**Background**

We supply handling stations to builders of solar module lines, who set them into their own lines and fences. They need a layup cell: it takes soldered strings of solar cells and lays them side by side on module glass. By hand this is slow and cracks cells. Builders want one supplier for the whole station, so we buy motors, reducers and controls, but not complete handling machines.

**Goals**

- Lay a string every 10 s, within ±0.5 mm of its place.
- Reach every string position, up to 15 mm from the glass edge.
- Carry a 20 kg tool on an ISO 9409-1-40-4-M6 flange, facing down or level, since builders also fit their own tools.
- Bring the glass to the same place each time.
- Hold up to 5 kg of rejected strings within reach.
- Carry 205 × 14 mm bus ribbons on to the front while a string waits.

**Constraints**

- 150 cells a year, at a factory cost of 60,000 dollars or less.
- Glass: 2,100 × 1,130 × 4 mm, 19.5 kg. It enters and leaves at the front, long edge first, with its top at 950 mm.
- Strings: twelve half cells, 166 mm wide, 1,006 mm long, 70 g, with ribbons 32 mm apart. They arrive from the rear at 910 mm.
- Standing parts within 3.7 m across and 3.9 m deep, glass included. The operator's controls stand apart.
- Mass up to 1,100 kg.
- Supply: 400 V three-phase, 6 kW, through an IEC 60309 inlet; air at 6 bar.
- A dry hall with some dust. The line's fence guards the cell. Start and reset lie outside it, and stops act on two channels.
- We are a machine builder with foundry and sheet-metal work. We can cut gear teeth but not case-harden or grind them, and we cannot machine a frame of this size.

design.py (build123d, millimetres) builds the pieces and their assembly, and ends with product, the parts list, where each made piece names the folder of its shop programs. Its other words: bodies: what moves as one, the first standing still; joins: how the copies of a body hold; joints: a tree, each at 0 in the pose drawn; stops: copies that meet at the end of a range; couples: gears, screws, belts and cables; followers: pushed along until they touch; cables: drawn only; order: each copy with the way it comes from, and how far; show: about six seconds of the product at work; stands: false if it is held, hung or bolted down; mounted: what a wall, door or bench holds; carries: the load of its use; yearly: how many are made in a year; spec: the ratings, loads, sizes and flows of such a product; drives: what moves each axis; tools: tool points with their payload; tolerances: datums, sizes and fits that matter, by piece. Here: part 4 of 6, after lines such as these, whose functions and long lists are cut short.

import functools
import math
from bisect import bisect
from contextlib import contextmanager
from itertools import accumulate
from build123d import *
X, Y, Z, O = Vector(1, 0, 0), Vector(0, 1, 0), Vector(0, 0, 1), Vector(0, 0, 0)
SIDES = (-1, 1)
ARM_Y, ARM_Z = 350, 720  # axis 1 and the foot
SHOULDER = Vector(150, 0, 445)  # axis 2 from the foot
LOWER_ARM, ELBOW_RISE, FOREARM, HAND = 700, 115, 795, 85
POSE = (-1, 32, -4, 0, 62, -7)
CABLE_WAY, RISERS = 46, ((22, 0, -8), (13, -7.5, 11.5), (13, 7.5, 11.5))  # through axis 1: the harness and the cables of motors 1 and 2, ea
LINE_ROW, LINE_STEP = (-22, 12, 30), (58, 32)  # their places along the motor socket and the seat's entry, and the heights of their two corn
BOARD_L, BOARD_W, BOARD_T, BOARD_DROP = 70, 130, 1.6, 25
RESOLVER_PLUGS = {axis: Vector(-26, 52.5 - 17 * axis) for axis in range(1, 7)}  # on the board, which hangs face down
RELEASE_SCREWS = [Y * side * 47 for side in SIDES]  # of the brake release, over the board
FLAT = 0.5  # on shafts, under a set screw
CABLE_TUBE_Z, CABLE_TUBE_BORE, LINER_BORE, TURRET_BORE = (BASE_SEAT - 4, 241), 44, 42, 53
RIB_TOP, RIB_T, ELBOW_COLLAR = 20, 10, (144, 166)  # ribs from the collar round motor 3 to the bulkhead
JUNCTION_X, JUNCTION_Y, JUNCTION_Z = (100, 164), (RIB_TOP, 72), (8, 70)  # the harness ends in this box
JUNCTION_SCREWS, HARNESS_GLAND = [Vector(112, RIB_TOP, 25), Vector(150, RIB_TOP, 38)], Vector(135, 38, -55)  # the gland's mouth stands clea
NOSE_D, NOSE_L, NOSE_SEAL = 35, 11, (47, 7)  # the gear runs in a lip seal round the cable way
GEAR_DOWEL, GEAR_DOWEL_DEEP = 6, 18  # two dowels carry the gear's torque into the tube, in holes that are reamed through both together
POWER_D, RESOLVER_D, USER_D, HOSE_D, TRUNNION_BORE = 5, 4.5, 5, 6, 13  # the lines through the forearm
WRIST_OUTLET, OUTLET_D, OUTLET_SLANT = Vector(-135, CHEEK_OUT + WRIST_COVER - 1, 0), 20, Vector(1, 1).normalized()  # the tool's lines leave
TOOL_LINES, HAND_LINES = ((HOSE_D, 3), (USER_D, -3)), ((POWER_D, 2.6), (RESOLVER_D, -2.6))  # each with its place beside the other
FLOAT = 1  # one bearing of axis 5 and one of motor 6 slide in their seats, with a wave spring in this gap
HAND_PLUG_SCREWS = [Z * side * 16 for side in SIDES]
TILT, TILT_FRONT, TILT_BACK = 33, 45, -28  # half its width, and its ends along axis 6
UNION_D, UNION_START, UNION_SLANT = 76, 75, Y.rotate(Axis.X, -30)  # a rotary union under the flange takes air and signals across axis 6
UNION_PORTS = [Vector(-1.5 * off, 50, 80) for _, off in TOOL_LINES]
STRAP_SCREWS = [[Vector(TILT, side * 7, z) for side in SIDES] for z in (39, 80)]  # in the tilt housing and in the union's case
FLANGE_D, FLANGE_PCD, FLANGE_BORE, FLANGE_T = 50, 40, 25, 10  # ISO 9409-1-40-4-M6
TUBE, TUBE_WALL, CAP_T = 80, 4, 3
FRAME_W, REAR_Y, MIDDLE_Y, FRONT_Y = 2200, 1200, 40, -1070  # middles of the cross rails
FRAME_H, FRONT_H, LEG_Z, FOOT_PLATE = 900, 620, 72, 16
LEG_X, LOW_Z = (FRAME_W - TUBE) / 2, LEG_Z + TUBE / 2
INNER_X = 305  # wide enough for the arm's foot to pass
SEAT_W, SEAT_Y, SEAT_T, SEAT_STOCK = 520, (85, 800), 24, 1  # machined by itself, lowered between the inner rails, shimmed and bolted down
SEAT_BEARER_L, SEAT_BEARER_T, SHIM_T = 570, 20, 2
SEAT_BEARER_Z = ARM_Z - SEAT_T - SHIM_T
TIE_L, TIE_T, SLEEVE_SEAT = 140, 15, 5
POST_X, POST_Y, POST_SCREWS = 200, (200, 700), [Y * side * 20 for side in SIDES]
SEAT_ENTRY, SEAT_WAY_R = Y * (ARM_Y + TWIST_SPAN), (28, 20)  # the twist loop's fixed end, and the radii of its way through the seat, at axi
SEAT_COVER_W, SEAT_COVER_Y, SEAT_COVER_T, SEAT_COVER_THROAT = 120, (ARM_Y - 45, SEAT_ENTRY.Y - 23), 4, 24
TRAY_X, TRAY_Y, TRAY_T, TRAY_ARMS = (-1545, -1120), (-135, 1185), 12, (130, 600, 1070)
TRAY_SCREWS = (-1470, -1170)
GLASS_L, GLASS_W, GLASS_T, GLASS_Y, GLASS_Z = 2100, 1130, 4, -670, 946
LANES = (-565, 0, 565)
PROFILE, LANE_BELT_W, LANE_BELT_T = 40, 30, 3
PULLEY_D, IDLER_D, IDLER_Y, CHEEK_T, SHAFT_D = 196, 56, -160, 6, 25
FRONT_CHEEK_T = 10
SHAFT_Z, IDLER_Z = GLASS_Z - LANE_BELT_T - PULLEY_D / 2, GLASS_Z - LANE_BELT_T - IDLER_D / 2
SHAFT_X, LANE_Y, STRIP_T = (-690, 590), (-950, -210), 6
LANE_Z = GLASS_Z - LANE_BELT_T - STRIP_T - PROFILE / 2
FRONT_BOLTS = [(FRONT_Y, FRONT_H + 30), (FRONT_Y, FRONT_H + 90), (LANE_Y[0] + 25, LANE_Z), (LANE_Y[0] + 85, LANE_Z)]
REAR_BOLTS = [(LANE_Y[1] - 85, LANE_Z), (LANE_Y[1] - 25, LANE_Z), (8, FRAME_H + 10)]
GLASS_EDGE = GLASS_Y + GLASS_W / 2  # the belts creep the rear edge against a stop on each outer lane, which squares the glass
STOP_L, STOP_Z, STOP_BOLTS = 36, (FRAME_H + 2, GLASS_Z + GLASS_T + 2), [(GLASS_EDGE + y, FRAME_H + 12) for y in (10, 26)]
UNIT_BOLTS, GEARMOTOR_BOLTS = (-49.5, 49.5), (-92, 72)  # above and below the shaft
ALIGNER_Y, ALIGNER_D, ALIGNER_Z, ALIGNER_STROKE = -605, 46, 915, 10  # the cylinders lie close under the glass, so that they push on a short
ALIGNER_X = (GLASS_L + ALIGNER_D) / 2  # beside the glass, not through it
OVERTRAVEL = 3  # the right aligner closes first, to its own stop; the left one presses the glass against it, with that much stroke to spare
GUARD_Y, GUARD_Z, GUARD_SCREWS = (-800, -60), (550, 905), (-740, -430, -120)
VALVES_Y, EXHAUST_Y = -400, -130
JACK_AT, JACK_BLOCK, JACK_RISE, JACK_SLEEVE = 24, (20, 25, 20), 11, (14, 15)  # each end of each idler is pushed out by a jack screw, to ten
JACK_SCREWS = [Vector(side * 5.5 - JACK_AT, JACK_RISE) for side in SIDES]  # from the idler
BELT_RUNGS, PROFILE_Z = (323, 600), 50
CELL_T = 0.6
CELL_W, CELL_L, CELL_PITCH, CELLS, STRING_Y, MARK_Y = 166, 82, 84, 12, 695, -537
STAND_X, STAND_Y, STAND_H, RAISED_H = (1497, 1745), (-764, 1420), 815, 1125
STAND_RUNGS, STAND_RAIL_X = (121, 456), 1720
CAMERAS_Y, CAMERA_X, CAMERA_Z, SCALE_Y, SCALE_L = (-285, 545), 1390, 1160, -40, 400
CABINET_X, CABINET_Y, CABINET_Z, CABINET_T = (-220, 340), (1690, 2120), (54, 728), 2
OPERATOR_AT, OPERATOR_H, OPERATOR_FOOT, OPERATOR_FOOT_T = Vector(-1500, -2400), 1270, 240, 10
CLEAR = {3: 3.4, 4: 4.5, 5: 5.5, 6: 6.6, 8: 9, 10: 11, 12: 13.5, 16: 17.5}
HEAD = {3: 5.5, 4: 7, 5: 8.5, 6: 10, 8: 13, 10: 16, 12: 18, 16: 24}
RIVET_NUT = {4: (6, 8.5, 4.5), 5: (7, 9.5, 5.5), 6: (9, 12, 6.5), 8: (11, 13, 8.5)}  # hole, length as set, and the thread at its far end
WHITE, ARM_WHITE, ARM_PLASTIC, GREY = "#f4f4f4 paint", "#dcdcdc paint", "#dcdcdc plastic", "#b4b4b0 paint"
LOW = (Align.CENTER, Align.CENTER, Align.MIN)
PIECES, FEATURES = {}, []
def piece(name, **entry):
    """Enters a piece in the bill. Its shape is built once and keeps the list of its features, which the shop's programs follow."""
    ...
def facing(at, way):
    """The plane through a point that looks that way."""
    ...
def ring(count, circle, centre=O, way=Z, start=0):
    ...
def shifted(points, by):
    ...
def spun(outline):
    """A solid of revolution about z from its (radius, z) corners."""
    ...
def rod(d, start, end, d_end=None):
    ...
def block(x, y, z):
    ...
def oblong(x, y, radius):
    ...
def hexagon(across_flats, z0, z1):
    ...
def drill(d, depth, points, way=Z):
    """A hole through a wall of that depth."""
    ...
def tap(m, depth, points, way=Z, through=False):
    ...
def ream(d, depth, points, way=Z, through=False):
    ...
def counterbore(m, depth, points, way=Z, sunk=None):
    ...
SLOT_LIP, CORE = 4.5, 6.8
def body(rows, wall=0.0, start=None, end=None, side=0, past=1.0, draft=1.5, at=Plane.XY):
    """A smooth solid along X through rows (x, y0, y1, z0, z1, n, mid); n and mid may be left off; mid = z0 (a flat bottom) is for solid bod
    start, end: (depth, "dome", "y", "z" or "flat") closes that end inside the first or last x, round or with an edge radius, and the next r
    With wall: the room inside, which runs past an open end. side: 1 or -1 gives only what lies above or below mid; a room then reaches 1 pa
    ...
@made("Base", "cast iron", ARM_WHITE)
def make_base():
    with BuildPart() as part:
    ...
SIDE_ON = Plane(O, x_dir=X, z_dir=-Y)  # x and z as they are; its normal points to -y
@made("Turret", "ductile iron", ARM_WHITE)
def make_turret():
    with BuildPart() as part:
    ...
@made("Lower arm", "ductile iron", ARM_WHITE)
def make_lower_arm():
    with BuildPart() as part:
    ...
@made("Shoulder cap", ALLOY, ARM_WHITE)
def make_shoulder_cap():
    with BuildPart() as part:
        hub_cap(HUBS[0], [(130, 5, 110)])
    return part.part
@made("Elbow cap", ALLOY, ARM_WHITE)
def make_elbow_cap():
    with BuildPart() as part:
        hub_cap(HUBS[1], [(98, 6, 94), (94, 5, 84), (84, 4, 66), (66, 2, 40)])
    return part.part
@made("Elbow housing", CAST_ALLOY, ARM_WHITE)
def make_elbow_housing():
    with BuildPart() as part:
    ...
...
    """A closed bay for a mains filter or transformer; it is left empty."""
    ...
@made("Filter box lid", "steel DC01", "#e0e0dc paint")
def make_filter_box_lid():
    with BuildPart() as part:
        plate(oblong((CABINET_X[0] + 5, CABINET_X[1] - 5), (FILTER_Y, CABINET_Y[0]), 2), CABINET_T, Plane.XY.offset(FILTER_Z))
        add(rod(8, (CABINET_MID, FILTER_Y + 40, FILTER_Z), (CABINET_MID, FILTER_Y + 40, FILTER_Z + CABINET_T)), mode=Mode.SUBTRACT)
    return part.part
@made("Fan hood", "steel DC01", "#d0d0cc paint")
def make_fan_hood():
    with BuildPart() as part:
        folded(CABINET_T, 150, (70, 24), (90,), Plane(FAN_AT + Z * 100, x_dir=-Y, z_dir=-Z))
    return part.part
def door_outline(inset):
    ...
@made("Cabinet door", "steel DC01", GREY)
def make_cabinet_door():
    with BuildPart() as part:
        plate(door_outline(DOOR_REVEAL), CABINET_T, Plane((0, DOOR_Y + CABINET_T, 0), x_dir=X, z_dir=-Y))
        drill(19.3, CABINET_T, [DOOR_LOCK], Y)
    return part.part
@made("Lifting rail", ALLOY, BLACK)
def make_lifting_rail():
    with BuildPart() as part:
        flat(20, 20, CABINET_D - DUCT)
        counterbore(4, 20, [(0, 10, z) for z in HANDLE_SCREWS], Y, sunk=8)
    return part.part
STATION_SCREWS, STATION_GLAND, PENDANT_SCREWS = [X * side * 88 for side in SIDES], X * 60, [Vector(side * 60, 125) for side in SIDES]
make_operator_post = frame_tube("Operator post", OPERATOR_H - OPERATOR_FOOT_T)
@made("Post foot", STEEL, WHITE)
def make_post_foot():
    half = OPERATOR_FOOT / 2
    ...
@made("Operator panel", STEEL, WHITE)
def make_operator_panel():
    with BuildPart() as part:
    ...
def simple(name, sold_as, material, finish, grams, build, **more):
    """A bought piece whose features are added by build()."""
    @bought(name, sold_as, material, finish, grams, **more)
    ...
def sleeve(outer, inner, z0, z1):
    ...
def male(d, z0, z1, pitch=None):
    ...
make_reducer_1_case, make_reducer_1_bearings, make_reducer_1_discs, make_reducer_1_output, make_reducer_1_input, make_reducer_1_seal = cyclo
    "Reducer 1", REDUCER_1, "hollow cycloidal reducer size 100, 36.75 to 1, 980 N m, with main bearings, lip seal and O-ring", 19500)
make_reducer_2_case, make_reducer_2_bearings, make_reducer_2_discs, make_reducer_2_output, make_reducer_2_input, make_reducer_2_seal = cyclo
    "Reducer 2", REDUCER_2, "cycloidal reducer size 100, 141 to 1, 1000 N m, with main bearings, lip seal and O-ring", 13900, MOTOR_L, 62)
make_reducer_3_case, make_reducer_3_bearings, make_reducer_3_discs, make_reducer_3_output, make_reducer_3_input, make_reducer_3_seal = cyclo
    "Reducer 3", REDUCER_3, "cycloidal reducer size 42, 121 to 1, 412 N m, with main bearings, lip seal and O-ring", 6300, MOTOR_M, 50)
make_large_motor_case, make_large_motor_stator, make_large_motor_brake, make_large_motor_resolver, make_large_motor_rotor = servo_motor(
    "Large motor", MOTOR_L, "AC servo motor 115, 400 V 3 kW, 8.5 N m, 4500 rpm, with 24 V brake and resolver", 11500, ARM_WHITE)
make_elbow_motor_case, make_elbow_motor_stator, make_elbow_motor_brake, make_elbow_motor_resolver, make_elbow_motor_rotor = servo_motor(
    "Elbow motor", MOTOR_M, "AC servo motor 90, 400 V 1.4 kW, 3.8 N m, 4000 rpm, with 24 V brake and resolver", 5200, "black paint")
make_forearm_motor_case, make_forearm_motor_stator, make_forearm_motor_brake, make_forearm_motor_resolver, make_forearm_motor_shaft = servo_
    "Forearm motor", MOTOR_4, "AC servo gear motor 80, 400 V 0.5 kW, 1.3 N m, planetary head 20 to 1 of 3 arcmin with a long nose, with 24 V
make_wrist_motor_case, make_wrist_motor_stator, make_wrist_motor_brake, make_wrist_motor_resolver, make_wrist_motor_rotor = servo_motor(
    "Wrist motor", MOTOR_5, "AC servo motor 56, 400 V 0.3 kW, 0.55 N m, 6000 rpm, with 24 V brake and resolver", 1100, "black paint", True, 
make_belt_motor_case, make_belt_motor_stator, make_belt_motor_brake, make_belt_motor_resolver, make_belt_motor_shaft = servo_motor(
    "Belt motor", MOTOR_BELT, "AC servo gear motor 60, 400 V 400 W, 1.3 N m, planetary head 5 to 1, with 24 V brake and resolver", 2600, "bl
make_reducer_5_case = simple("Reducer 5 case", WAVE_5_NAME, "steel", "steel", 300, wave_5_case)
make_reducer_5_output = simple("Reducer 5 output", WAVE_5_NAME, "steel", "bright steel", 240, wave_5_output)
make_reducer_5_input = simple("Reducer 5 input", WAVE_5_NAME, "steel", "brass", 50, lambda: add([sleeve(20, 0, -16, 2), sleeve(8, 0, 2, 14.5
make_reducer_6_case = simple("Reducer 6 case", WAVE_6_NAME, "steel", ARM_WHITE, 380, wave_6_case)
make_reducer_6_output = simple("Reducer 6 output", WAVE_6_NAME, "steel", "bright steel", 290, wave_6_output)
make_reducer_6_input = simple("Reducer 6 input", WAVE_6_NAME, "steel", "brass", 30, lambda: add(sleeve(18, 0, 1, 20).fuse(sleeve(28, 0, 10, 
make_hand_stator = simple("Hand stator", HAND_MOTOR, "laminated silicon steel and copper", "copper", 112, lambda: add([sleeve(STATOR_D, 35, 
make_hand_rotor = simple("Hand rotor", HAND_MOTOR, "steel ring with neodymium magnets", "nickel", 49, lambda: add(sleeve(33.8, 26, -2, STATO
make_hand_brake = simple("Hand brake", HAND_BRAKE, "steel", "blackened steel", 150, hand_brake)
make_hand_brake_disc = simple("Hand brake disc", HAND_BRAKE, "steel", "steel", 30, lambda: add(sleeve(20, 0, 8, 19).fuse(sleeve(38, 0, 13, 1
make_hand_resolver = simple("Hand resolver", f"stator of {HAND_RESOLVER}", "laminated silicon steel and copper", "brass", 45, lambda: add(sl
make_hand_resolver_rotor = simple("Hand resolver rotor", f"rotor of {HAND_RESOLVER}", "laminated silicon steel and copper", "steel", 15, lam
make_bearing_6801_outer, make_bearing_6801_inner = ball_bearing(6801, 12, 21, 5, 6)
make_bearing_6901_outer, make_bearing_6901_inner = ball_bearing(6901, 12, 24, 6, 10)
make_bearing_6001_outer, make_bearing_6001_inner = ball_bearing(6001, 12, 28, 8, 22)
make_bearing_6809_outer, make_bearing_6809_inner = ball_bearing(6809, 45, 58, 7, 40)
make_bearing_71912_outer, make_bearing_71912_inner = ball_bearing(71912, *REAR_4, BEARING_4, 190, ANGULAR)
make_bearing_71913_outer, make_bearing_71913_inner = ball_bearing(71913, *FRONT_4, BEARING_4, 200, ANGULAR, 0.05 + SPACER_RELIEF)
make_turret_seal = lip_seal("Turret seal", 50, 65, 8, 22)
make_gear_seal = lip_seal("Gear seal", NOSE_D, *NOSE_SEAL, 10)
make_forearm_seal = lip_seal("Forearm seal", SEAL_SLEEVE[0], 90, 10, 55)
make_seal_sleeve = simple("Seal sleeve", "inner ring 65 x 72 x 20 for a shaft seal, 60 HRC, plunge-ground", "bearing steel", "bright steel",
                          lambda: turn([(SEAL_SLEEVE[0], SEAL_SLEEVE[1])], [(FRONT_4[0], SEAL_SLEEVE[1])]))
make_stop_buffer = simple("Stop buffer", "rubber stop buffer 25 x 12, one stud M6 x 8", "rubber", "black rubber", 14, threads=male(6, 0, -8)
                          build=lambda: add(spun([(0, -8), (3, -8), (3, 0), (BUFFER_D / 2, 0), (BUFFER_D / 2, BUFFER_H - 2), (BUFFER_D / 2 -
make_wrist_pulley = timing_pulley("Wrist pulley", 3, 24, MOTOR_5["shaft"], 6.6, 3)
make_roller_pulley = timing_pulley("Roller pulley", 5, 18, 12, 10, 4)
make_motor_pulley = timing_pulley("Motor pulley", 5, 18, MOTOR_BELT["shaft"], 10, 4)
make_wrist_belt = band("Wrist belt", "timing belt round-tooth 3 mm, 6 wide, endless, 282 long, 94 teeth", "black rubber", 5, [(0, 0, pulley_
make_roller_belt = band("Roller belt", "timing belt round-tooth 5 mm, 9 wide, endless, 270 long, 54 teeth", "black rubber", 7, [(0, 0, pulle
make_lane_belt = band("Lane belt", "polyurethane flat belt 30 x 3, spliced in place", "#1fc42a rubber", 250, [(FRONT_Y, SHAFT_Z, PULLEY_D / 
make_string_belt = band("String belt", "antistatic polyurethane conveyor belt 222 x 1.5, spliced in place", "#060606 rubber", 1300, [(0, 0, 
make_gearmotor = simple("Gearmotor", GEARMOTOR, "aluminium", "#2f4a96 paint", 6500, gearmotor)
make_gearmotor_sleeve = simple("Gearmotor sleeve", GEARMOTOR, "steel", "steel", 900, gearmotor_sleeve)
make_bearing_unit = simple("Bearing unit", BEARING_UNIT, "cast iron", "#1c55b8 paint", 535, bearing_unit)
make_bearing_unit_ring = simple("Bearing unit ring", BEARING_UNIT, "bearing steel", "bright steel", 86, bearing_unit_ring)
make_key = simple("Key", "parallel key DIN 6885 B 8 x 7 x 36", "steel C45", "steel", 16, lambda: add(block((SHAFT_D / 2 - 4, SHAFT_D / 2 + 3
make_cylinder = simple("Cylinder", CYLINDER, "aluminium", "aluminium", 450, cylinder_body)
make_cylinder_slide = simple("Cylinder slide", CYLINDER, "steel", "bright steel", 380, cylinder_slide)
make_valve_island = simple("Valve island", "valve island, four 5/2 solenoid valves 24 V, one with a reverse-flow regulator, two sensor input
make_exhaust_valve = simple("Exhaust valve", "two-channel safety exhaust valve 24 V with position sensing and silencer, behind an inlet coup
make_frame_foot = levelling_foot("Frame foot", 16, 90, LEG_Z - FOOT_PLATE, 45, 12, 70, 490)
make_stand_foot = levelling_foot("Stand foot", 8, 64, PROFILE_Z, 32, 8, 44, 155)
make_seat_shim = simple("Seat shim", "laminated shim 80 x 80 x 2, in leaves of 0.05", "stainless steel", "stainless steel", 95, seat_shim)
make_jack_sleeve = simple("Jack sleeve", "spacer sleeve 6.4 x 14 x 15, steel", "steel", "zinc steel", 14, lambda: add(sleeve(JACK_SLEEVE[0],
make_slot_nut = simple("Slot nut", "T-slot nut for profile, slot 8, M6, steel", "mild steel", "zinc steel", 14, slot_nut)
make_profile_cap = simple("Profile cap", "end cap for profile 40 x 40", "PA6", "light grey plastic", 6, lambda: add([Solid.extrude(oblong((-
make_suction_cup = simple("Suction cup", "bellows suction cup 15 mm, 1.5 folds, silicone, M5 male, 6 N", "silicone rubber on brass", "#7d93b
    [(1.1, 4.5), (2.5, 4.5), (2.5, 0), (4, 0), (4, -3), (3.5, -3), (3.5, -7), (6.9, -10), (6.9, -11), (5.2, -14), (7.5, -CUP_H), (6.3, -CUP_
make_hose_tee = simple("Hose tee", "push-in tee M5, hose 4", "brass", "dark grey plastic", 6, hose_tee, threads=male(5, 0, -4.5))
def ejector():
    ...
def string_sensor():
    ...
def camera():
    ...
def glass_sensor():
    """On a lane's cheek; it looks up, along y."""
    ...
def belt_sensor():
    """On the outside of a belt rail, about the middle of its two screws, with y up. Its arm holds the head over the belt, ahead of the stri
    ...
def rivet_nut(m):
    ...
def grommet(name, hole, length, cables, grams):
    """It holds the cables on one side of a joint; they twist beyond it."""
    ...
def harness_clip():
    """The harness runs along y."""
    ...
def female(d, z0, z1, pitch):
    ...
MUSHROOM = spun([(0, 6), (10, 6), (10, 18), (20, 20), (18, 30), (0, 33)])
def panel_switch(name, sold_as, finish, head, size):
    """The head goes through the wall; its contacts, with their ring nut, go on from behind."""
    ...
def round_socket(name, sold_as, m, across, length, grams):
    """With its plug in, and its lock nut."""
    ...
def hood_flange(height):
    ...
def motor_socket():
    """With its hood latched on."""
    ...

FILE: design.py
def cable_entry(name, lines):
    def build():
        hood_flange(17)
        add([rod(d, (x, y, 0), (x, y, 17)) for d, x, y in lines.values()], mode=Mode.SUBTRACT)
    return simple(name, f"split cable entry frame for a 16B cut-out, IP54, strain relief for {len(lines)} cables", "PA6", "black plastic", 75, build)


def mains_inlet():
    add([Solid.extrude(oblong((-38, 38), (-38, 38), 6), Z * 5), sleeve(62, 56, 5, 48), sleeve(50, 0, -25, 0), *[rod(5, p, p + Z * 32) for p in ring(5, 26, Z * 5)]])
    drill(CLEAR[4], 5, shifted(INLET_SCREWS, Z * 5))


def brake_release():
    add([Solid.extrude(oblong((-20, 20), (-53, 53), 5), Z * 3), Solid.extrude(oblong((-20, 20), (-40, 40), 5), Z * 14), sleeve(12, 0, -8, 0)])
    with Locations(Z * 14), GridLocations(18, 24, 2, 3):  # the buttons are flush, so that none is pressed by chance
        Cylinder(6.5, 6, mode=Mode.SUBTRACT)
        Cylinder(4.5, 4, align=(Align.CENTER, Align.CENTER, Align.MAX))
    drill(CLEAR[4], 3, shifted(RELEASE_SCREWS, Z * 3))


def control_station():
    add([Solid.extrude(oblong((-96, 96), (-26, 26), 5), Z * 4), Solid.extrude(oblong((-80, 80), (-24, 24), 6), Z * 24), Pos(STATION_GLAND) * sleeve(16, 0, -14, 0), Pos(57, 0, 18) * MUSHROOM])
    with Locations((-22, 0, 24)), GridLocations(28, 0, 4, 1):
        Cylinder(12, 8, align=LOW)
    drill(CLEAR[4], 4, shifted(STATION_SCREWS, Z * 4))


def pendant_holder():
    """On a wall, with y up."""
    add([block((-80, 80), (0, 140), (0, 3)), block((-80, 80), (0, 90), (0, 58))])
    add(block((-77, 77), (3, 90), (8, 55)), mode=Mode.SUBTRACT)
    drill(CLEAR[4], 3, shifted(PENDANT_SCREWS, Z * 3))


def pendant():
    add([Solid.extrude(Pos(0, 0, 9) * oblong((-76, 76), (3, 250), 12), Z * 45), Pos(45, 220, 48) * MUSHROOM, rod(18, (-45, 220, 54), (-45, 220, 62))])
    add(block((-62, 62), (100, 190), (53, 54)), mode=Mode.SUBTRACT)


def hinge_half(side):
    """About z. The lower half has the pin, a leaf for the wall and a stop at 180 degrees; the upper one has a leaf for the door."""
    r, end = HINGE_D / 2, HINGE_L / 2
    add(spun([(0, 0), (r, 0), (r, side * (end - 4)), (r / 2, side * end), (0, side * end)]))
    if side > 0:
        add(block((-36, 0), (0, 3), (2, end - 4)))
        add(sleeve(7.2, 0, 0, 23), mode=Mode.SUBTRACT)
    else:
        add([block((-r, 3 - r), (-36, 0), (4 - end, -2)), block((0, 18), (-9, -3), (-12, -2)), block((8, 18), (-9, -3), (-12, 16)), spun([(0, 0), (3.5, 0), (3.5, 21), (2.5, 22), (0, 22)])])


LOCK_L = 12


def lock_plug():
    add([sleeve(16, 0, 3, 5), sleeve(12.9, 0, -LOCK_L - 0.2, 3), block((-4, 4), (-4, 4), (-LOCK_L - 2.1, 0))])
    add(block((-1.2, 1.2), (-4, 4), (-3, 5)), mode=Mode.SUBTRACT)
    tap(4, 8, [Z * (-LOCK_L - 2.1)], -Z)


def lock_cam():
    """Cranked; its tip bears behind the shell's lip, and a ramp on each edge draws the door onto its gasket."""
    root, tip = -LOCK_L - 2.2, -2 * CABINET_T - 2 - 2
    tongue = Face(Wire.make_polygon([(16, y, tip + z) for y, z in ((-8, 0), (8, 0), (8, 0.5), (2, 2), (-2, 2), (-8, 0.5))]))
    add([block((-8, 18), (-8, 8), (root, root + 2)), block((16, 18), (-8, 8), (root, tip + 0.5)), Solid.extrude(tongue, X * 19)])
    add(block((-4.05, 4.05), (-4.05, 4.05), (root, root + 2)), mode=Mode.SUBTRACT)


def door_gasket():
    """Drawn at its free 3; the closed door squeezes it to 2."""
    add(Solid.extrude(Pos(0, DOOR_Y, 0) * (SIDE_ON * (door_outline(DOOR_REVEAL + 1) - door_outline(DOOR_REVEAL + 13)).face()), Y * -3))


def inlet_filter():
    add([Solid.extrude(oblong((-178, 178), (-68, 68), 5), Z * 3), Solid.extrude(oblong((-160, 160), (-66, 66), 5), Z * 16)])
    drill(CLEAR[4], 3, shifted(FILTER_SCREWS, Z * 3))


def tube_liner():
    """Its flare covers the cable tube's rim, and lies under the turret's grommet."""
    length = CABLE_TUBE_Z[1] - CABLE_TUBE_Z[0]
    add([sleeve(CABLE_TUBE_BORE + 0.04, LINER_BORE, 0, length), sleeve(CABLE_TUBE_BORE + 5, LINER_BORE, length, length + 1)])


def seat_grommet():
    """Its lips hold it in the seat's cover; the upper one lies in the round end of the seat's opening. The lines turn freely in it."""
    lip = 2 * SEAT_WAY_R[0] - 0.5
    add([sleeve(lip, LINER_BORE, -3, 0), sleeve(CABLE_WAY + 0.4, LINER_BORE, 0, SEAT_COVER_T), sleeve(lip, LINER_BORE, SEAT_COVER_T, SEAT_COVER_T + 3)])


def elbow_junction():
    """Its gland grips the harness, and its rubber tail eases the bend. The tool's hose only passes through."""
    add(block(JUNCTION_X, JUNCTION_Y, JUNCTION_Z))
    add(Pos(HARNESS_GLAND) * spun([(0, 0), (12.5, 0), (15, 24), (17, 24), (17, JUNCTION_Z[0] - HARNESS_GLAND.Z), (0, JUNCTION_Z[0] - HARNESS_GLAND.Z)]))
    counterbore(5, JUNCTION_Y[1] - RIB_TOP, shifted(JUNCTION_SCREWS, Y * (JUNCTION_Y[1] - RIB_TOP)), Y, sunk=JUNCTION_Y[1] - RIB_TOP - 6)

def union_case():
    """About axis 6, from the wrist's centre. Its two ports lean away from the bar."""
    add([sleeve(UNION_D, 0, UNION_START, HAND + UNION_FLANGE - 0.5), *[rod(8.5, at - UNION_SLANT * 18, at) for at in UNION_PORTS]])
    add([sleeve(FLANGE_D + 0.4, 0, UNION_START, HAND + UNION_FLANGE), sleeve(58.4, 0, HAND + 2.8, HAND + 8.2), block((TILT, UNION_D), (-30, 30), (UNION_START, HAND + 1))], mode=Mode.SUBTRACT)
    tap(3, 8, STRAP_SCREWS[1], X, through=True)


def union_rotor():
    """From the tool flange, whose pilot, screws and dowel it passes on to the adapter plate."""
    add([sleeve(FLANGE_BORE - 0.03, 12, -HUB_H - HUB_PILOT, HUB_PILOT), sleeve(FLANGE_D, 12, -HUB_H, 0), sleeve(58, 12, -8, -3), sleeve(UNION_D, 12, -HUB_H, -UNION_FLANGE)])
    add(block((UNION_OUTLETS[0].X, 12), (30, 52), (-HUB_H, -UNION_FLANGE)))
    drill(CLEAR[6], HUB_H, ring(4, FLANGE_PCD, start=45))
    ream(6.02, HUB_H, [Y * (FLANGE_PCD / 2)], through=True)


def wrist_grommet(lines):
    """In the hole of a wrist cover, from its outer face."""
    add([sleeve(OUTLET_D + 0.4, 0, -4, 0), sleeve(OUTLET_D + 3, 0, 0, 2)])
    slant = Vector(OUTLET_SLANT.X, 0, OUTLET_SLANT.Y) * 12
    for d, off in lines:
        add(rod(d, Vector(0, -off, -1) - slant, Vector(0, -off, -1) + slant), mode=Mode.SUBTRACT)


def wave_spring(name, seat, bore, free, newtons, grams):
    return simple(name, f"wave spring washer for a {seat} mm bearing seat, {free} high when free, {newtons} N at {FLOAT}", "spring steel", "blackened steel", grams, lambda: add(sleeve(seat - 0.3, bore, 0, FLOAT)))


def hand_plug():
    add([block((-15, 15), (-10, 10), (0, 15.5)), block((-5, 5), (-20, 20), (0, 3))])
    drill(CLEAR[3], 3, [(0, p.Z, 3) for p in HAND_PLUG_SCREWS])


def fan():
    add(Solid.extrude(oblong((-60, 60), (-60, 60), 6), Z * 25))
    add(sleeve(114, 40, 0, 22), mode=Mode.SUBTRACT)
    add([sleeve(d, d - 9, 22, 25) - block((-60, 60), (-3, 3), (0, 30)) for d in range(52, 116, 15)], mode=Mode.SUBTRACT)
    drill(CLEAR[4], 25, ring(4, 148, Z * 25, start=45))


def cabinet_unit(name, sold_as, grams):
    at, (w, d, h) = CABINET_UNITS[name]

    def build():
        add([block((20 - w / 2, w / 2 - 20), (0, d), (-h / 2, h / 2)), block((-w / 2, w / 2), (0, 3), (-h / 2, h / 2))])
        drill(CLEAR[5], 3, shifted(unit_screws(name), Y * 3 - at), Y)
    return simple(name, sold_as, "steel", "dark grey paint", grams, build)


def cell_string():
    add([block((-CELL_W / 2, CELL_W / 2), (k * CELL_PITCH, k * CELL_PITCH + CELL_L), (0, CELL_T)) for k in range(CELLS)])
    add([block((x - 0.6, x + 0.6), (0, (CELLS - 1) * CELL_PITCH + CELL_L), (0.3, 0.8)) for x in range(-64, 65, 32)])


def board_spacer():
    add(hexagon(5.5, 0, BOARD_DROP))
    for z, way in ((0, -Z), (BOARD_DROP, Z)):
        tap(3, 8, [Z * z], way)


make_ejector = simple("Ejector", "vacuum ejector with 24 V valve, filter and vacuum switch", "aluminium", "#22283c plastic", 70, ejector)
make_string_sensor = simple("String sensor", "photoelectric sensor 24 V with bracket", "PBT", "dark grey plastic", 40, string_sensor)
make_camera = simple("Camera", "area camera 10 megapixel with 12 mm lens and ring light, Ethernet with power", "aluminium", "grey paint", 260, camera)
make_harness_clip = simple("Harness clip", "cable clamp 22 with a gripping insert and foot, M5", "PA6", "dark grey plastic", 8, harness_clip)
make_socket, make_socket_nut = round_socket("Socket", "circular connector M25, 12 contacts 60 V, screened, panel socket with keyed plug", 25, 30, 40, 80)
make_user_socket, make_user_socket_nut = round_socket("User socket", "circular connector M12 A, 12 contacts 30 V, panel socket with plug", 16, 19, 45, 30)
make_motor_socket = simple("Motor socket", "heavy-duty connector 16B, 40 contacts and earth, 500 V 16 A, housing, inserts and coded hood; the live side is female", "aluminium", "grey paint", 420, motor_socket)
make_power_entry, make_signal_entry = cable_entry("Power entry", POWER_LINES), cable_entry("Signal entry", SIGNAL_LINES)
make_mains_inlet = simple("Mains inlet", "appliance inlet IEC 60309, 3P+N+PE, 400 V 16 A, shrouded pins", "PA6", "red plastic", 150, mains_inlet)
make_hand_plug = simple("Hand plug", "keyed plug and socket with foot, 4 contacts 400 V and 8 signal contacts", "PA6", "black plastic", 14, hand_plug)
make_elbow_junction = simple("Elbow junction", "terminal box 400 V with a 22 mm cord grip, and connectors for four motors and the user lines", "PA6", "dark grey plastic", 280, elbow_junction)
UNION = "rotary union for an ISO 9409-1-40 flange, endless, one air passage for hose 6 and eight slip rings 24 V 2 A"
make_union_case = simple("Union case", UNION, "aluminium", "aluminium", 150, union_case)
make_union_rotor = simple("Union rotor", UNION, "aluminium", "aluminium", 170, union_rotor)
make_rotor_spring, make_trunnion_spring = wave_spring("Rotor spring", 21, 17, 2, 20, 0.3), wave_spring("Trunnion spring", 58, 52, 3, 60, 2)
make_brake_release = simple("Brake release", "keypad of six hold-to-run buttons, 24 V 2 A, with diodes", "aluminium", "dark grey paint", 90, brake_release)
make_control_station = simple("Control station", "control station with emergency stop, mode key, start and reset buttons and a signal lamp, 24 V", "PC", "dark grey plastic", 260, control_station)
make_pendant_holder = simple("Pendant holder", "wall holder for a teach pendant", "ABS", "dark grey plastic", 260, pendant_holder)
make_teach_pendant = simple("Teach pendant", "teach pendant 24 V with screen, joystick, enabling switch, emergency stop and 10 m lead", "ABS", "dark grey plastic", 1000, pendant)
DOOR_HINGE, CAM_LOCK = "weld-on lift-off hinge 12 x 60 with leaves and a stop at 180 degrees", "cam lock 19 x 12, cranked cam 35, with key and a detent each quarter turn"
make_hinge_lower_half = simple("Hinge lower half", DOOR_HINGE, "mild steel", GREY, 62, lambda: hinge_half(-1))
make_hinge_upper_half = simple("Hinge upper half", DOOR_HINGE, "mild steel", GREY, 36, lambda: hinge_half(1))
make_lock_barrel = simple("Lock barrel", CAM_LOCK, "zinc", "chrome", 18, lambda: add([sleeve(23, 13, 0, 2.9), sleeve(19, 13, -LOCK_L, 0)]), threads=male(19, 0, -LOCK_L, 1))
make_lock_plug = simple("Lock plug", CAM_LOCK, "zinc", "chrome", 16, lock_plug)
make_lock_nut = simple("Lock nut", "lock nut M19 x 1", "steel", "zinc steel", 3, lambda: add(hexagon(22, 0, 3) - sleeve(19, 0, 0, 3)), threads=female(19, 0, 3, 1))
make_lock_cam = simple("Lock cam", "cranked cam 35 for a cam lock, square 8", "steel", "zinc steel", 11, lock_cam)
make_door_gasket = simple("Door gasket", "self-adhesive EPDM foam strip 12 x 3", "foam", "black rubber", 14, door_gasket)
make_earth_stud = simple("Earth stud", "earth stud M6 x 13 for stud welding, copper plated", "mild steel", "copper", 3, lambda: add([sleeve(7.5, 0, 0, 0.8), sleeve(6, 0, 0, 12.8)]), threads=male(6, 0.8, 12.8))
make_inlet_filter = simple("Inlet filter", "filter mat G3, 320 x 130, in a frame", "foam", "white plastic", 160, inlet_filter)
make_belt_sensor = simple("Belt sensor", "laser contrast sensor 24 V, range 30 to 60, with slotted bracket", "PBT", "black plastic", 60, belt_sensor)
make_air_port = simple("Air port", "push-in bulkhead union M12, hose 6", "brass", "nickel", 16, threads=male(12, 0, -16, 1),
                       build=lambda: add(hexagon(14, 0, 4).fuse(sleeve(12, 0, -16, 12)) - sleeve(6, 0, -16, 12)))
make_air_port_nut = simple("Air port nut", "lock nut M12 x 1", "brass", "nickel", 2, lambda: add(hexagon(14, 0, 4) - sleeve(12, 0, 0, 4)), threads=female(12, 0, 4, 1))
make_base_grommet = simple("Base grommet", "split grommet 42 for a 46 mm bore", "rubber", "black rubber", 6, lambda: add(sleeve(CABLE_WAY + 0.4, LINER_BORE, 0, 14)))  # the lines turn freely in it
make_seat_grommet = simple("Seat grommet", "split EPDM grommet 42 for a 46 mm hole in 4 mm sheet", "rubber EPDM", "black rubber", 9, seat_grommet)
make_seat_entry = cable_entry("Seat entry", {k: (RISERS[k][0], x, 0) for k, x in enumerate(LINE_ROW)})
make_tube_liner = simple("Tube liner", "PTFE liner 44 x 1, 116 long, flared at one end", "PTFE", "white plastic", 34, tube_liner)
make_turret_grommet = grommet("Turret grommet", TURRET_BORE, 13, RISERS, 24)
make_forearm_grommet = simple("Forearm grommet", "split grommet 22 for a 38 mm bore", "rubber", "black rubber", 6, lambda: add(sleeve(NOSE_D + 3.4, 22, 0, 7)))  # the lines turn freely in it
make_trunnion_grommet = grommet("Trunnion grommet", TRUNNION_BORE, 6, [(d, 0, -off) for d, off in HAND_LINES], 1)
make_wrist_grommet = simple("Wrist grommet", "split clamping grommet for a 20 mm hole, two lines at 45 degrees", "rubber", "black rubber", 2, lambda: wrist_grommet(TOOL_LINES))
make_wrist_plug = simple("Wrist plug", "blanking grommet for a 20 mm hole", "rubber", "#dcdcdc rubber", 2, lambda: wrist_grommet(()))
make_hose_plug = simple("Hose plug", "push-in blanking plug 4", "POM", "dark grey plastic", 1, lambda: add([sleeve(4, 0, -9, 0), sleeve(6, 0, 0, 10)]))
make_earth_lug = simple("Earth lug", "insulated ring terminal for an M6 earth screw, 2.5 mm2", "copper", "tin", 2, lambda: add([sleeve(12, 6.4, 0, 0.8), block((4, 14), (-2, 2), (0, 0.8)), rod(5.8, (11, 0, 3), (21.5, 0, 3))]))
make_glass_sensor = simple("Glass sensor", "photoelectric sensor for clear glass, 24 V, with bracket", "PBT", "dark grey plastic", 30, glass_sensor)
make_rivet_nut_m4, make_rivet_nut_m5, make_rivet_nut_m6, make_rivet_nut_m8 = map(rivet_nut, RIVET_NUT)
make_grease_plug = simple("Grease plug", "screw plug M10 with sealing ring", "steel", "zinc steel", 9, lambda: add(sleeve(15, 0, 0, 3).fuse(sleeve(10, 0, -8, 0)) - hexagon(5, -2, 3)), threads=male(10, 0, -8))
make_stop_button, make_stop_button_contacts = panel_switch("Stop button", "emergency stop button 22, two break contacts", "red plastic", MUSHROOM, 36)
make_main_switch, make_main_switch_contacts = panel_switch("Main switch", "main switch 3 x 25 A for a 22 mm hole, lockable", "black plastic", block((-24, 24), (-6, 6), (6, 28)), 54)
make_fan = simple("Fan", "fan 120 x 25, 24 V 4 W, with guard", "PBT", "black plastic", 190, fan)
make_drive_unit = cabinet_unit("Drive unit", "servo drive unit, nine axes, 400 V 25 A, with mains filter, brake outputs and safe torque off", 19000)
make_control_computer = cabinet_unit("Control computer", "motion computer and PLC with two-channel safety board, I/O, pendant port and two powered camera ports, 24 V 60 W", 4500)
make_power_supply = cabinet_unit("Power supply", "power supply 400 V to 24 V 20 A, fused, with overload cut-out", 1500)
make_circuit_breaker = cabinet_unit("Circuit breaker", "circuit breaker 3 x 16 A, curve C, on its piece of rail", 450)
make_fuse_block = cabinet_unit("Fuse block", "fuse terminals 24 V on their piece of rail, with fuses 5 x 20 of 1 A, 4 A and 10 A and return terminals", 180)
make_board_spacer = simple("Board spacer", "hexagon standoff M3 x 25, tapped at both ends", "brass", "nickel", 4, board_spacer)
make_glass = simple("Glass", "module glass 2100 x 1130 with encapsulant film", "glass", "#8fd3ff paint", 19500, lambda: Box(GLASS_L, GLASS_W, GLASS_T, align=LOW), prop=True)
make_cell_string = simple("Cell string", "string of twelve half cells 166 x 83", "silicon", "#b9b9d8 paint", 70, cell_string, prop=True)
make_bus_ribbon = simple("Bus ribbon", "bus ribbon 205 x 14", "copper", "#c8c828 paint", 12, lambda: Box(205, 14, 0.6, align=LOW), prop=True)


@functools.cache
def make_screw(standard, d, length):
    """Socket screws: ISO 4762 cap, ISO 10642 countersunk, ISO 4026 set screw."""
    head, key = HEAD[d], {3: 2.5, 4: 3, 5: 4, 6: 5, 8: 6, 10: 8, 12: 10, 16: 14}[d]
    tip = [(0, -length), (d / 2 - 0.12 * min(d, 5), -length), (d / 2, 0.12 * min(d, 5) - length)]
    top, key, crown = {"ISO4762": (d, key, [(d / 2, 0), (head / 2, 0), (head / 2, 0.9 * d), (0.45 * head, d)]),
                       "ISO10642": (0, 0.6 * d, [(d / 2, -0.62 * d), (1.12 * d, 0)]),
                       "ISO4026": (0, 0.5 * d, [(d / 2, 0)])}[standard]
    with BuildPart() as part:
        add(spun([*tip, *crown, (0, top)]))
        with BuildSketch(Plane.XY.offset(top)):
            RegularPolygon(key / 2, 6, major_radius=False)
        extrude(amount=-0.5 * d, mode=Mode.SUBTRACT)
    return part.part


@piece("Nut M6", bought="ISO4032 M6")
def make_nut_m6():
    with BuildPart() as part:
        with BuildSketch():
            RegularPolygon(5, 6, major_radius=False)
            Circle(3, mode=Mode.SUBTRACT)
        extrude(amount=5.2)
    return part.part


def washer(m, hole, d, thickness):
    @piece(f"Washer M{m}", bought=f"ISO7089 M{m}")
    def make():
        with BuildPart() as part:
            add(sleeve(d, hole, 0, thickness))
        return part.part
    return make


make_washer_m4, make_washer_m5, make_washer_m8 = washer(4, 4.3, 9, 0.8), washer(5, 5.3, 10, 1), washer(8, 8.4, 16, 1.6)


@piece("Tube seal", bought="ORING 54x2")
def make_tube_seal():
    with BuildPart() as part:
        Torus(28, 1)
    return part.part


def dowel_pin(d, length):
    @piece(f"Dowel {d}x{length}", bought=f"ISO2338 {d}x{length}")
    def make():
        with BuildPart() as part:
            Cylinder(d / 2, length, align=LOW)
            chamfer(part.edges().filter_by(GeomType.CIRCLE), 0.6)
        return part.part
    return make


make_dowel_6x30, make_dowel_8x18, make_dowel_6x16, make_dowel_6x35, make_dowel_10x40 = dowel_pin(GEAR_DOWEL, 30), dowel_pin(8, 18), dowel_pin(6, 16), dowel_pin(6, 35), dowel_pin(10, 40)


# ---------------------------------------------------------------- where each copy goes, and in which order
PLACES, BODIES, JOINS, STEPS, JOINTS, COUPLES, DRIVES, STOPS, FOLLOWERS = {}, {"frame": []}, [], [[]], [], [], [], [], []
SCREW_NAMES = {"ISO4762": "Screw M", "ISO10642": "Countersunk screw M", "ISO4026": "Set screw M"}
MOTOR_PARTS = ("case", "stator", "brake", "resolver")


def located(place):
    return place.location if isinstance(place, Plane) else place if isinstance(place, Location) else Pos(Vector(place))


def numbers(vector):
    return [round(v, 4) for v in vector]


def join(how, *copies):
    """Joins the first copy to each of the others."""
    JOINS.extend([copies[0], other, how] for other in copies[1:])


def come_by(*moves, steps=1):
    """The last steps come in by these straight moves, given from their place outward."""
    STEPS[-1][-steps:] = [{"put": step["put"], "path": [numbers(move) for move in moves]} for step in STEPS[-1][-steps:]]

class Link:
    """A body, and the frame in which its pieces are placed. A piece comes in from way, in that frame."""

    def __init__(self, body, frame=Location()):
        self.body, self.frame = body, frame

    def at(self, place=O, body=None):
        return Link(body or self.body, self.frame * located(place))

    def point(self, p=O):
        return (self.frame * Pos(Vector(p))).position

    def way(self, v):
        return self.point(v) - self.point()

    def copy(self, name):
        PLACES.setdefault(name, []).append(self.frame)
        BODIES.setdefault(self.body, []).append(f"{name}-{len(PLACES[name])}")
        return BODIES[self.body][-1]

    def step(self, copies, way=Z, travel=120):
        STEPS[-1].append({"put": copies, "from": numbers(self.way(way)), "travel": travel})
        return copies

    def put(self, name, way=Z, travel=120, **joins):
        copy, = self.step([self.copy(name)], way, travel)
        for how, others in joins.items():
            join(how, copy, *([others] if isinstance(others, str) else others))
        return copy

    def many(self, name, places, way=Z, travel=120):
        return self.step([self.at(place).copy(name) for place in places], way, travel)

    def rivet_nuts(self, m, points, way, wall):
        join("crimp", wall, *self.many(f"Rivet nut M{m}", [facing(p, way) for p in points], way, 25))

    def earth(self, at, way, length):
        self.at(facing(at, way)).put("Earth lug", travel=20)
        self.screws(6, length, [at + way * 0.8], way)

    def pulley(self, name, d, screw, length):
        """Its set screw bears on the shaft's flat."""
        copy = self.put(name)
        self.screws(screw, length, [X * (d / 2 - FLAT + length)], X, "ISO4026")
        return copy

    def wind(self, name):
        """Flat belts are spliced in place. Toothed ones go over their pulleys with the motor slid in."""
        STEPS[-1].append({"put": [self.copy(name)], "in_place": "wound"})
        return STEPS[-1][-1]["put"][0]

    def screws(self, d, length, points, way=Z, standard="ISO4762", travel=None):
        name = f"{SCREW_NAMES[standard]}{d}x{length}"
        PIECES[name] = {"bought": f"{standard} M{d}x{length}"}
        return self.many(name, [facing(p, way) for p in points], way, travel or length + 2 * d)

    def bearing(self, number, inner_body, way=Z, travel=60):
        """The outer ring stays with this body."""
        return self.step([self.copy(f"Bearing {number} outer"), self.at(body=inner_body).copy(f"Bearing {number} inner")], way, travel)

    def motor(self, name, rotor_body, rotor="rotor"):
        """Gives the stator and the rotor."""
        copies = self.step([self.copy(f"{name} {part}") for part in MOTOR_PARTS] + [self.at(body=rotor_body).copy(f"{name} {rotor}")], -Z, 140)
        return [copies[1], copies[-1]]

    @contextmanager
    def aside(self, name, way=Z, travel=150):
        """What is put meanwhile is built aside, and then comes in as one."""
        STEPS.append([])
        yield
        steps = STEPS.pop()
        STEPS[-1].append({"group": name, "steps": steps})
        self.step([f"@{name}"], way, travel)

    def joint(self, name, moves, axis=Z, kind="hinge", **more):
        JOINTS.append({"name": name, "type": kind, "on": self.body, "moves": moves, "at": numbers(self.point()), "axis": numbers(self.way(axis)), **more})


def drive(joint, by, rated, peak, speed, brake=True):
    DRIVES.append({"joint": joint, "by": by, "rated": rated, "peak": peak, "speed": speed, "brake": brake})


def couple(follows, leads, between, **more):
    COUPLES.append({"follows": follows, "drive": leads, "between": between, **more})


def lying(start, way):
    """A rail's frame: z along it, y up."""
    return Plane(origin=start, x_dir=Z.cross(way), z_dir=way)


CELL = Link("frame")
FOOT = CELL.at(Pos(0, ARM_Y, ARM_Z) * Rot(0, 0, -90))
TURRET = FOOT.at(Rot(0, 0, POSE[0]), "turret")
LOWER = TURRET.at(Pos(SHOULDER) * Rot(0, POSE[1], 0), "lower arm")
ELBOW = LOWER.at(Pos(0, 0, LOWER_ARM) * Rot(0, POSE[2], 0), "elbow")
FORE = ELBOW.at(Pos(0, 0, ELBOW_RISE) * Rot(POSE[3], 0, 0), "forearm")
WRIST = FORE.at(X * FOREARM)
HOUSING = WRIST.at(Rot(0, POSE[4], 0), "hand").at(Plane(O, x_dir=-Z, z_dir=X))
FLANGE = HOUSING.at(Rot(0, 0, POSE[5]), "tool")
BAR = FLANGE.at(Plane(Z * HAND, x_dir=Y, z_dir=-Z))
SENSOR = CELL.at(Plane(BELT_SENSOR, x_dir=-Y, z_dir=-X))
OPERATOR = CELL.at(facing(OPERATOR_AT - Y * (TUBE / 2), -Y))


def aligner_face(side):
    """The face of an aligner's cylinder, with x outward."""
    return CELL.at(Pos(0, ALIGNER_Y, ALIGNER_Z) * Rot(0, 0, 90 - 90 * side) * Pos(CYLINDER_X - OVERTRAVEL * (side < 0), 0, 0))


def feet(name, places):
    """Each with the way that its tab points."""
    CELL.many(name, [Plane(at, x_dir=way.cross(Z), z_dir=Z) for at, way in places], -Z, 50)


def weld_frame():
    rows, half = (REAR_Y, MIDDLE_Y, FRONT_Y), TUBE / 2
    heights = dict(zip(rows, (FRAME_H, FRAME_H, FRONT_H)))
    across = lambda y, z, length: CELL.at(lying((-length / 2, y, z), X))
    along = lambda x, y, z: CELL.at(lying((x, y + half, z), Y))
    low = {y: across(y, LOW_Z, FRAME_W - 2 * TUBE).put("Low cross rail", Y) for y in rows}
    legs = {(s, y): CELL.at((s * LEG_X, y, LEG_Z)).put("Front leg" if y == FRONT_Y else "Leg", X * s, weld=low[y]) for s in SIDES for y in rows}
    top = {y: across(y, heights[y] - half, CROSS_L).put(name, Y, weld=[legs[s, y] for s in SIDES]) for y, name in zip(rows, ("Rear rail", "Middle rail", "Front rail"))}
    for (s, y), leg in legs.items():
        CELL.at(facing((s * CROSS_L / 2, y, heights[y] - half), X * s)).put("Rail cap", weld=top[y])
        CELL.at((s * LEG_X, y, LEG_Z - FOOT_PLATE)).put("Foot plate", -Z, 40, weld=leg)
    along(0, FRONT_Y, LOW_Z).put("Low front rail", Y, weld=[low[FRONT_Y], low[MIDDLE_Y]])
    posts, rails = {y: [] for y in POST_Y}, {}
    for s, name in zip(SIDES, ("Left front rail", "Right front rail")):
        along(s * LEG_X, FRONT_Y, LOW_Z).put("Low front rail", Y, weld=[legs[s, FRONT_Y], legs[s, MIDDLE_Y]])
        rails[s] = along(s * LEG_X, FRONT_Y, FRONT_H - half).put(name, Y, weld=[top[FRONT_Y], legs[s, MIDDLE_Y]])
        along(s * LEG_X, MIDDLE_Y, LOW_Z).put("Bay rail", Y, weld=[legs[s, MIDDLE_Y], legs[s, REAR_Y]])
        runner = along(s * POST_X, MIDDLE_Y, LOW_Z).put("Seat runner", Y, weld=[low[MIDDLE_Y], low[REAR_Y]])
        for y in POST_Y:
            posts[y].append(CELL.at((s * POST_X, y, LOW_Z + half)).put("Seat post", weld=runner))
            CELL.at((s * POST_X, y, LEG_Z - FOOT_PLATE)).put("Foot plate", -Z, 40, weld=runner)
        post = CELL.at((s * LEG_X, ALIGNER_Y, FRONT_H)).put("Aligner post", weld=rails[s])
        aligner_face(s).at(Z * (-CYLINDER_H / 2 - ALIGNER_T)).put("Aligner bracket", weld=post)
    bearers = {y: CELL.at((0, y, SEAT_BEARER_Z - SEAT_BEARER_T)).put("Seat bearer", travel=250, weld=posts[y]) for y in POST_Y}
    sides = [along(x, MIDDLE_Y, FRAME_H - half).put("Bay rail", Y, weld=[top[MIDDLE_Y], top[REAR_Y]]) for x in (-LEG_X, -INNER_X, INNER_X, LEG_X)]
    for s, rail in zip(SIDES, sides[1:3]):
        for y in POST_Y:
            CELL.at(facing((s * (SEAT_BEARER_L - TIE_T) / 2 - TIE_T / 2, y, 0), X)).put("Seat tie", Z * s, 60, weld=[bearers[y], rail])
    arms = {y: CELL.at(lying((TRAY_ARM_X[0], y, FRAME_H - TUBE - 20), X)).put("Tray arm", -Y, weld=sides[0]) for y in TRAY_ARMS}
    for y, arm in arms.items():
        CELL.rivet_nuts(5, [(x, y, FRAME_H - TUBE) for x in TRAY_SCREWS], Z, arm)
    CELL.rivet_nuts(6, VALVE_SCREWS + EXHAUST_SCREWS, Z, rails[-1])
    CELL.rivet_nuts(6, [(FRAME_W / 2, y, GUARD_SCREW_Z) for y in GUARD_SCREWS], X, rails[1])
    CELL.rivet_nuts(6, [p + (x, 0, FRAME_H) for x in LANES for p in LANE_FOOT_SCREWS], Z, top[MIDDLE_Y])
    CELL.rivet_nuts(6, [FRAME_EARTH], Y, top[REAR_Y])
    CELL.earth(FRAME_EARTH, Y, 16)
    feet("Frame foot", [((s * LEG_X, y, 0), X * s) for s, y in legs] + [((s * POST_X, y, 0), X * s) for s in SIDES for y in POST_Y])
    CELL.many("Seat shim", shifted(SEAT_POSTS, Z * SEAT_BEARER_Z), travel=30)
    CELL.at(Z * (ARM_Z - SEAT_T)).put("Seat plate", travel=250)
    CELL.screws(12, 45, shifted(SEAT_SCREWS, Z * ARM_Z))
    CELL.at(Z * (FRAME_H - TUBE)).put("Tray")
    CELL.screws(5, 25, [(x, y, FRAME_H - TUBE + TRAY_T) for x in TRAY_SCREWS for y in TRAY_ARMS], standard="ISO10642")
    CELL.at((-LEG_X, VALVES_Y, FRONT_H)).put("Valve island")
    CELL.at((-LEG_X, EXHAUST_Y, FRONT_H)).put("Exhaust valve")
    CELL.screws(6, 35, shifted(VALVE_SCREWS + EXHAUST_SCREWS, Z * 20))


def fit_aligner(side, name):
    base = CELL.at(Pos(0, ALIGNER_Y, 0) * Rot(0, 0, 90 - 90 * side))
    cylinder, spare = aligner_face(side), OVERTRAVEL * (side < 0)
    pair = cylinder.step([cylinder.copy("Cylinder"), cylinder.at(X * spare, name).copy("Cylinder slide")])
    cylinder.screws(5, 45, shifted(CYLINDER_SCREWS, Z * -CYLINDER_SUNK))
    slide = base.at(body=name)
    slide.at((BLOCK_X + BLOCK_L / 2, 0, ALIGNER_Z - 16)).put("Puck block")
    slide.screws(6, 60, shifted(BLOCK_SCREWS, Vector(BLOCK_X + BLOCK_L - 8, 0, ALIGNER_Z)), X)
    puck = slide.at((ALIGNER_X, 0, PUCK_Z)).put("Aligner puck")
    slide.at((ALIGNER_X, 0, PUCK_Z + 18)).put("Washer M8", travel=30)
    slide.screws(8, 30, [(ALIGNER_X, 0, PUCK_Z + 19.6)])
    cylinder.joint(name, name, X, "slide", range=[0, ALIGNER_STROKE - spare])
    STOPS.extend([{"joint": name, "at": 0, "between": [puck, "Glass-1"] if spare else pair}, {"joint": name, "at": ALIGNER_STROKE - spare, "between": pair}])
    drive(name, pair, *((205, 245) if spare else (245, 295)), 100, False)  # the left one has 5 bar, so the right one holds; seals and guides leave it 180 N, and the glass slides at 115


def fit_idler(place, name, roller, axle, length, margin):
    """A roller on two bearings round a fixed axle."""
    with place.aside(name, Y):
        fixed, turning = place.at(Z * -margin).put(axle), place.at(body=name).put(roller, travel=length + 20)
        for z, way in ((0, -Z), (length - 8, Z)):
            outer, inner = place.at(Z * z, name).bearing(6001, "frame", way)
            join("press", outer, turning)
            join("press", inner, fixed)
    place.joint(name, name)
    return turning


def fit_jacks(middle, face, screw, washer=0):
    """middle: of an idler, with x away from its drive and y up; face: how far out its two plates end. The jacks push on sleeves under the axle's screws, which are then tightened."""
    length, _, thick = JACK_BLOCK
    for side in SIDES:
        out, across = Z * side, side * (face + thick / 2)
        with middle.aside(f"jack {len(PLACES.get('Jack block', ())) + 1}", out, 40):
            middle.screws(6, 40, [(-JACK_SLEEVE[0] / 2 - 40, 0, across)], -X, "ISO4026")
            middle.many("Nut M6", [facing((-JACK_AT - length / 2, 0, across), -X)], X, 40)
            middle.at((-JACK_AT, JACK_BLOCK_Y, across - thick / 2)).put("Jack block", X, 40)
        if washer:
            middle.many("Washer M5", [facing(p + out * (face + thick), out) for p in JACK_SCREWS], out, 20)
        middle.screws(5, screw, shifted(JACK_SCREWS, out * (face + thick + washer)), out)
        middle.at(facing(out * face, out)).put("Jack sleeve", travel=30)


def fit_lanes():
    half, outside, rear, wheels = PROFILE / 2, PROFILE / 2 + FRONT_CHEEK_T, PROFILE / 2 + CHEEK_T, []
    for k, x in enumerate(LANES, 1):
        lane = CELL.at(X * x)
        lane.at((0, FRONT_Y, FRONT_H)).put("Lane post")
        lane.screws(8, 20, [(0, FRONT_Y, FRONT_H - TUBE_WALL)], -Z, travel=TUBE + 30)
        lane.at(lying((0, 0, FRAME_H + 10), Y)).put("Lane foot", Y)
        lane.screws(6, 25, shifted(LANE_FOOT_SCREWS, Z * (FRAME_H + 13.5)))
        with lane.aside(f"lane rail {k}"):
            lane.at(lying((0, LANE_Y[0], LANE_Z), Y)).put("Lane rail")
            for y, side in zip(STRIP_SCREWS, SIDES):
                lane.at(Pos(0, y, LANE_Z + half - SLOT_LIP) * Rot(0, 0, 90)).put("Slot nut", X * side, 170)
            lane.at(Z * (LANE_Z + half)).put("Wear strip")
            lane.screws(6, 16, [(0, y, LANE_Z + half + STRIP_T) for y in STRIP_SCREWS], standard="ISO10642")
        for front_face, rear_face, way in ((half, half, Z), (-outside, -rear, -Z)):
            lane.at(facing((front_face, FRONT_Y, SHAFT_Z), X)).put("Front cheek", way)
            lane.at(facing(X * rear_face, X)).put("Rear cheek", way)
        idler_copy = fit_idler(lane.at(facing((-PULLEY_W / 2, IDLER_Y, IDLER_Z), X)), f"lane idler {k}", "Lane idler", "Lane axle", PULLEY_W, 2)
        sensed = [] if x else [REAR_BOLTS[0]]  # the middle lane finds the edge of the glass, and the belts slow to a creep
        for y, z in sensed:
            lane.at(facing((rear, y, z), X)).put("Glass sensor")
        if x:
            lane.at((0, GLASS_EDGE + STOP_L / 2, STOP_Z[0])).put("Glass stop")
        fit_jacks(lane.at(facing((0, IDLER_Y, IDLER_Z), X)), rear, 25)
        for face, length, bolts in ((outside, 70, FRONT_BOLTS), (rear, 60, REAR_BOLTS + STOP_BOLTS * bool(x)), (rear + JACK_SLEEVE[1], 90, [(IDLER_Y, IDLER_Z)])):
            lane.screws(6, length, [(face + 2 * (bolt in sensed), *bolt) for bolt in bolts], X)
            lane.many("Nut M6", [facing((-face, y, z), -X) for y, z in bolts], -X, 20)
        hub = lane.at(Plane((-PULLEY_W / 2, FRONT_Y, SHAFT_Z), x_dir=Z, z_dir=X), "lane shaft")
        wheels.append((hub, hub.put("Lane pulley", X, 220), idler_copy))
        hub.put("Key", travel=60)
    units = [CELL.at(facing((x + side * outside, FRONT_Y, SHAFT_Z), X * side)) for x, side in zip(LANES, (1, -1, -1))]
    for unit in units:
        unit.step([unit.copy("Bearing unit"), unit.at(body="lane shaft").copy("Bearing unit ring")], -X, 200)
        unit.screws(10, 25, [(0, z, 14) for z in UNIT_BOLTS])
    CELL.at(lying((SHAFT_X[0], FRONT_Y, SHAFT_Z), X), "lane shaft").put("Lane shaft", travel=1350)
    for unit in units:
        unit.at(body="lane shaft").screws(6, 6, [(SHAFT_D / 2 + 6, 0, 31.5)], X, "ISO4026")
    gear = CELL.at(facing((LANES[0] - outside, FRONT_Y, SHAFT_Z), -X))
    pair = gear.step([gear.copy("Gearmotor"), gear.at(body="lane shaft").copy("Gearmotor sleeve")])
    gear.screws(10, 25, [(0, -z, 14) for z in GEARMOTOR_BOLTS])
    gear.joint("glass conveyor", "lane shaft", -Z)
    drive("glass conveyor", pair, 30, 45, 170, False)
    for k, (x, (hub, pulley, idler_copy)) in enumerate(zip(LANES, wheels), 1):
        hub.screws(8, 16, [(SHAFT_D / 2 + 3 + 16, 0, PULLEY_W / 2)], X, "ISO4026", PULLEY_D / 2)
        couple(f"lane idler {k}", "glass conveyor", [idler_copy, pulley], belt=CELL.at(facing(X * x, X)).wind("Lane belt"))


def butt_screws(points, way, depth=PROFILE, length=45):
    """Through a profile, whose middle the points are on, into the core of the one beyond."""
    CELL.screws(8, length, shifted(points, way * (depth / 2 - BUTT_SUNK)), way, travel=length + 30)


def cap(place, profile_copy):
    CELL.at(place).put("Profile cap", travel=20, press=profile_copy)


def build_camera_stand():
    (inner, outer), half, middle = STAND_X, PROFILE / 2, (sum(STAND_Y)) / 2
    rail_top = Vector(inner, 0, RAISED_H)
    nuts = sorted([y + p.Y for y in CAMERAS_Y for p in SADDLE_SCREWS] + [SCALE_Y + side * (SCALE_L / 2 - 10) for side in SIDES], reverse=True)
    CELL.at(lying((inner, STAND_Y[0] + half, RAISED_Z), Y)).put("Raised rail", Y)
    for y in nuts:
        CELL.at(Pos(inner, y, RAISED_H - SLOT_LIP) * Rot(0, 0, 90)).put("Slot nut", -X, y - STAND_Y[0] + 20)
    CELL.at((inner, middle, PROFILE_Z)).put("Middle post", -Z, 30)
    butt_screws([(inner, middle, RAISED_Z)], Z, 2 * PROFILE, 90)
    ties = [(STAND_RAIL_X, STAND_TOP_Z), ((inner + outer) / 2, STAND_RUNGS[0])]
    CELL.many("Stand tie", [lying((x, STAND_Y[0] + half, z), Y) for x, z in ties])
    for y, side in zip(STAND_Y, SIDES):
        with CELL.aside(f"stand end {y}", Y * side):
            post = CELL.at((inner, y, PROFILE_Z)).put("Raised post")
            CELL.many("Stand rung", [lying(((inner + outer - side * RUNG_L) / 2, y, z), X * side) for z in STAND_RUNGS], X)
            CELL.at((outer, y, PROFILE_Z)).put("Stand leg", X)
            top = CELL.at(lying((inner + half, y, STAND_TOP_Z), X)).put("Stand top", Y)
            butt_screws([(inner, y, z) for z in (*STAND_RUNGS, STAND_TOP_Z)], -X)
            butt_screws([(outer, y, z) for z in STAND_RUNGS], X)
            butt_screws([(outer, y, STAND_TOP_Z)], Z)
            cap((inner, y, RAISED_H), post)
            cap(facing((outer + half, y, STAND_TOP_Z), X), top)
        butt_screws([(x, y, z) for x, z in ties] + [(inner, y, RAISED_Z + s * half) for s in SIDES], Y * side)
    feet("Stand foot", [((x, y, 0), Y * side if x == outer else (X + Y * side).normalized()) for x in STAND_X for y, side in zip(STAND_Y, SIDES)] + [((inner, middle, 0), X)])
    CELL.at(rail_top + Y * SCALE_Y).put("Rail scale")
    CELL.screws(6, 12, [rail_top + Vector(0, SCALE_Y + side * (SCALE_L / 2 - 10), 1) for side in SIDES])
    for y in CAMERAS_Y:
        mount = CELL.at(rail_top + Y * y)
        with mount.aside(f"camera post {y}"):
            mount.put("Camera saddle")
            mount.at(Z * SADDLE_T).put("Camera post")
            mount.screws(6, 20, [Z * 6.5], -Z)
        mount.screws(6, 25, shifted(SADDLE_SCREWS, Z * SADDLE_T))
        arm = CELL.at((inner, y, CAMERA_Z))
        with arm.aside(f"camera {y}", travel=220):
            arm.put("Camera arm")
            arm.at(X * (CAMERA_X - inner)).put("Camera", -Z)
            arm.screws(4, 20, shifted(CAMERA_SCREWS, Vector(CAMERA_X - inner, 0, SADDLE_T)))
        arm.screws(6, 16, [(19.95 / 2 + 16, 0, SADDLE_T / 2)], X, "ISO4026")
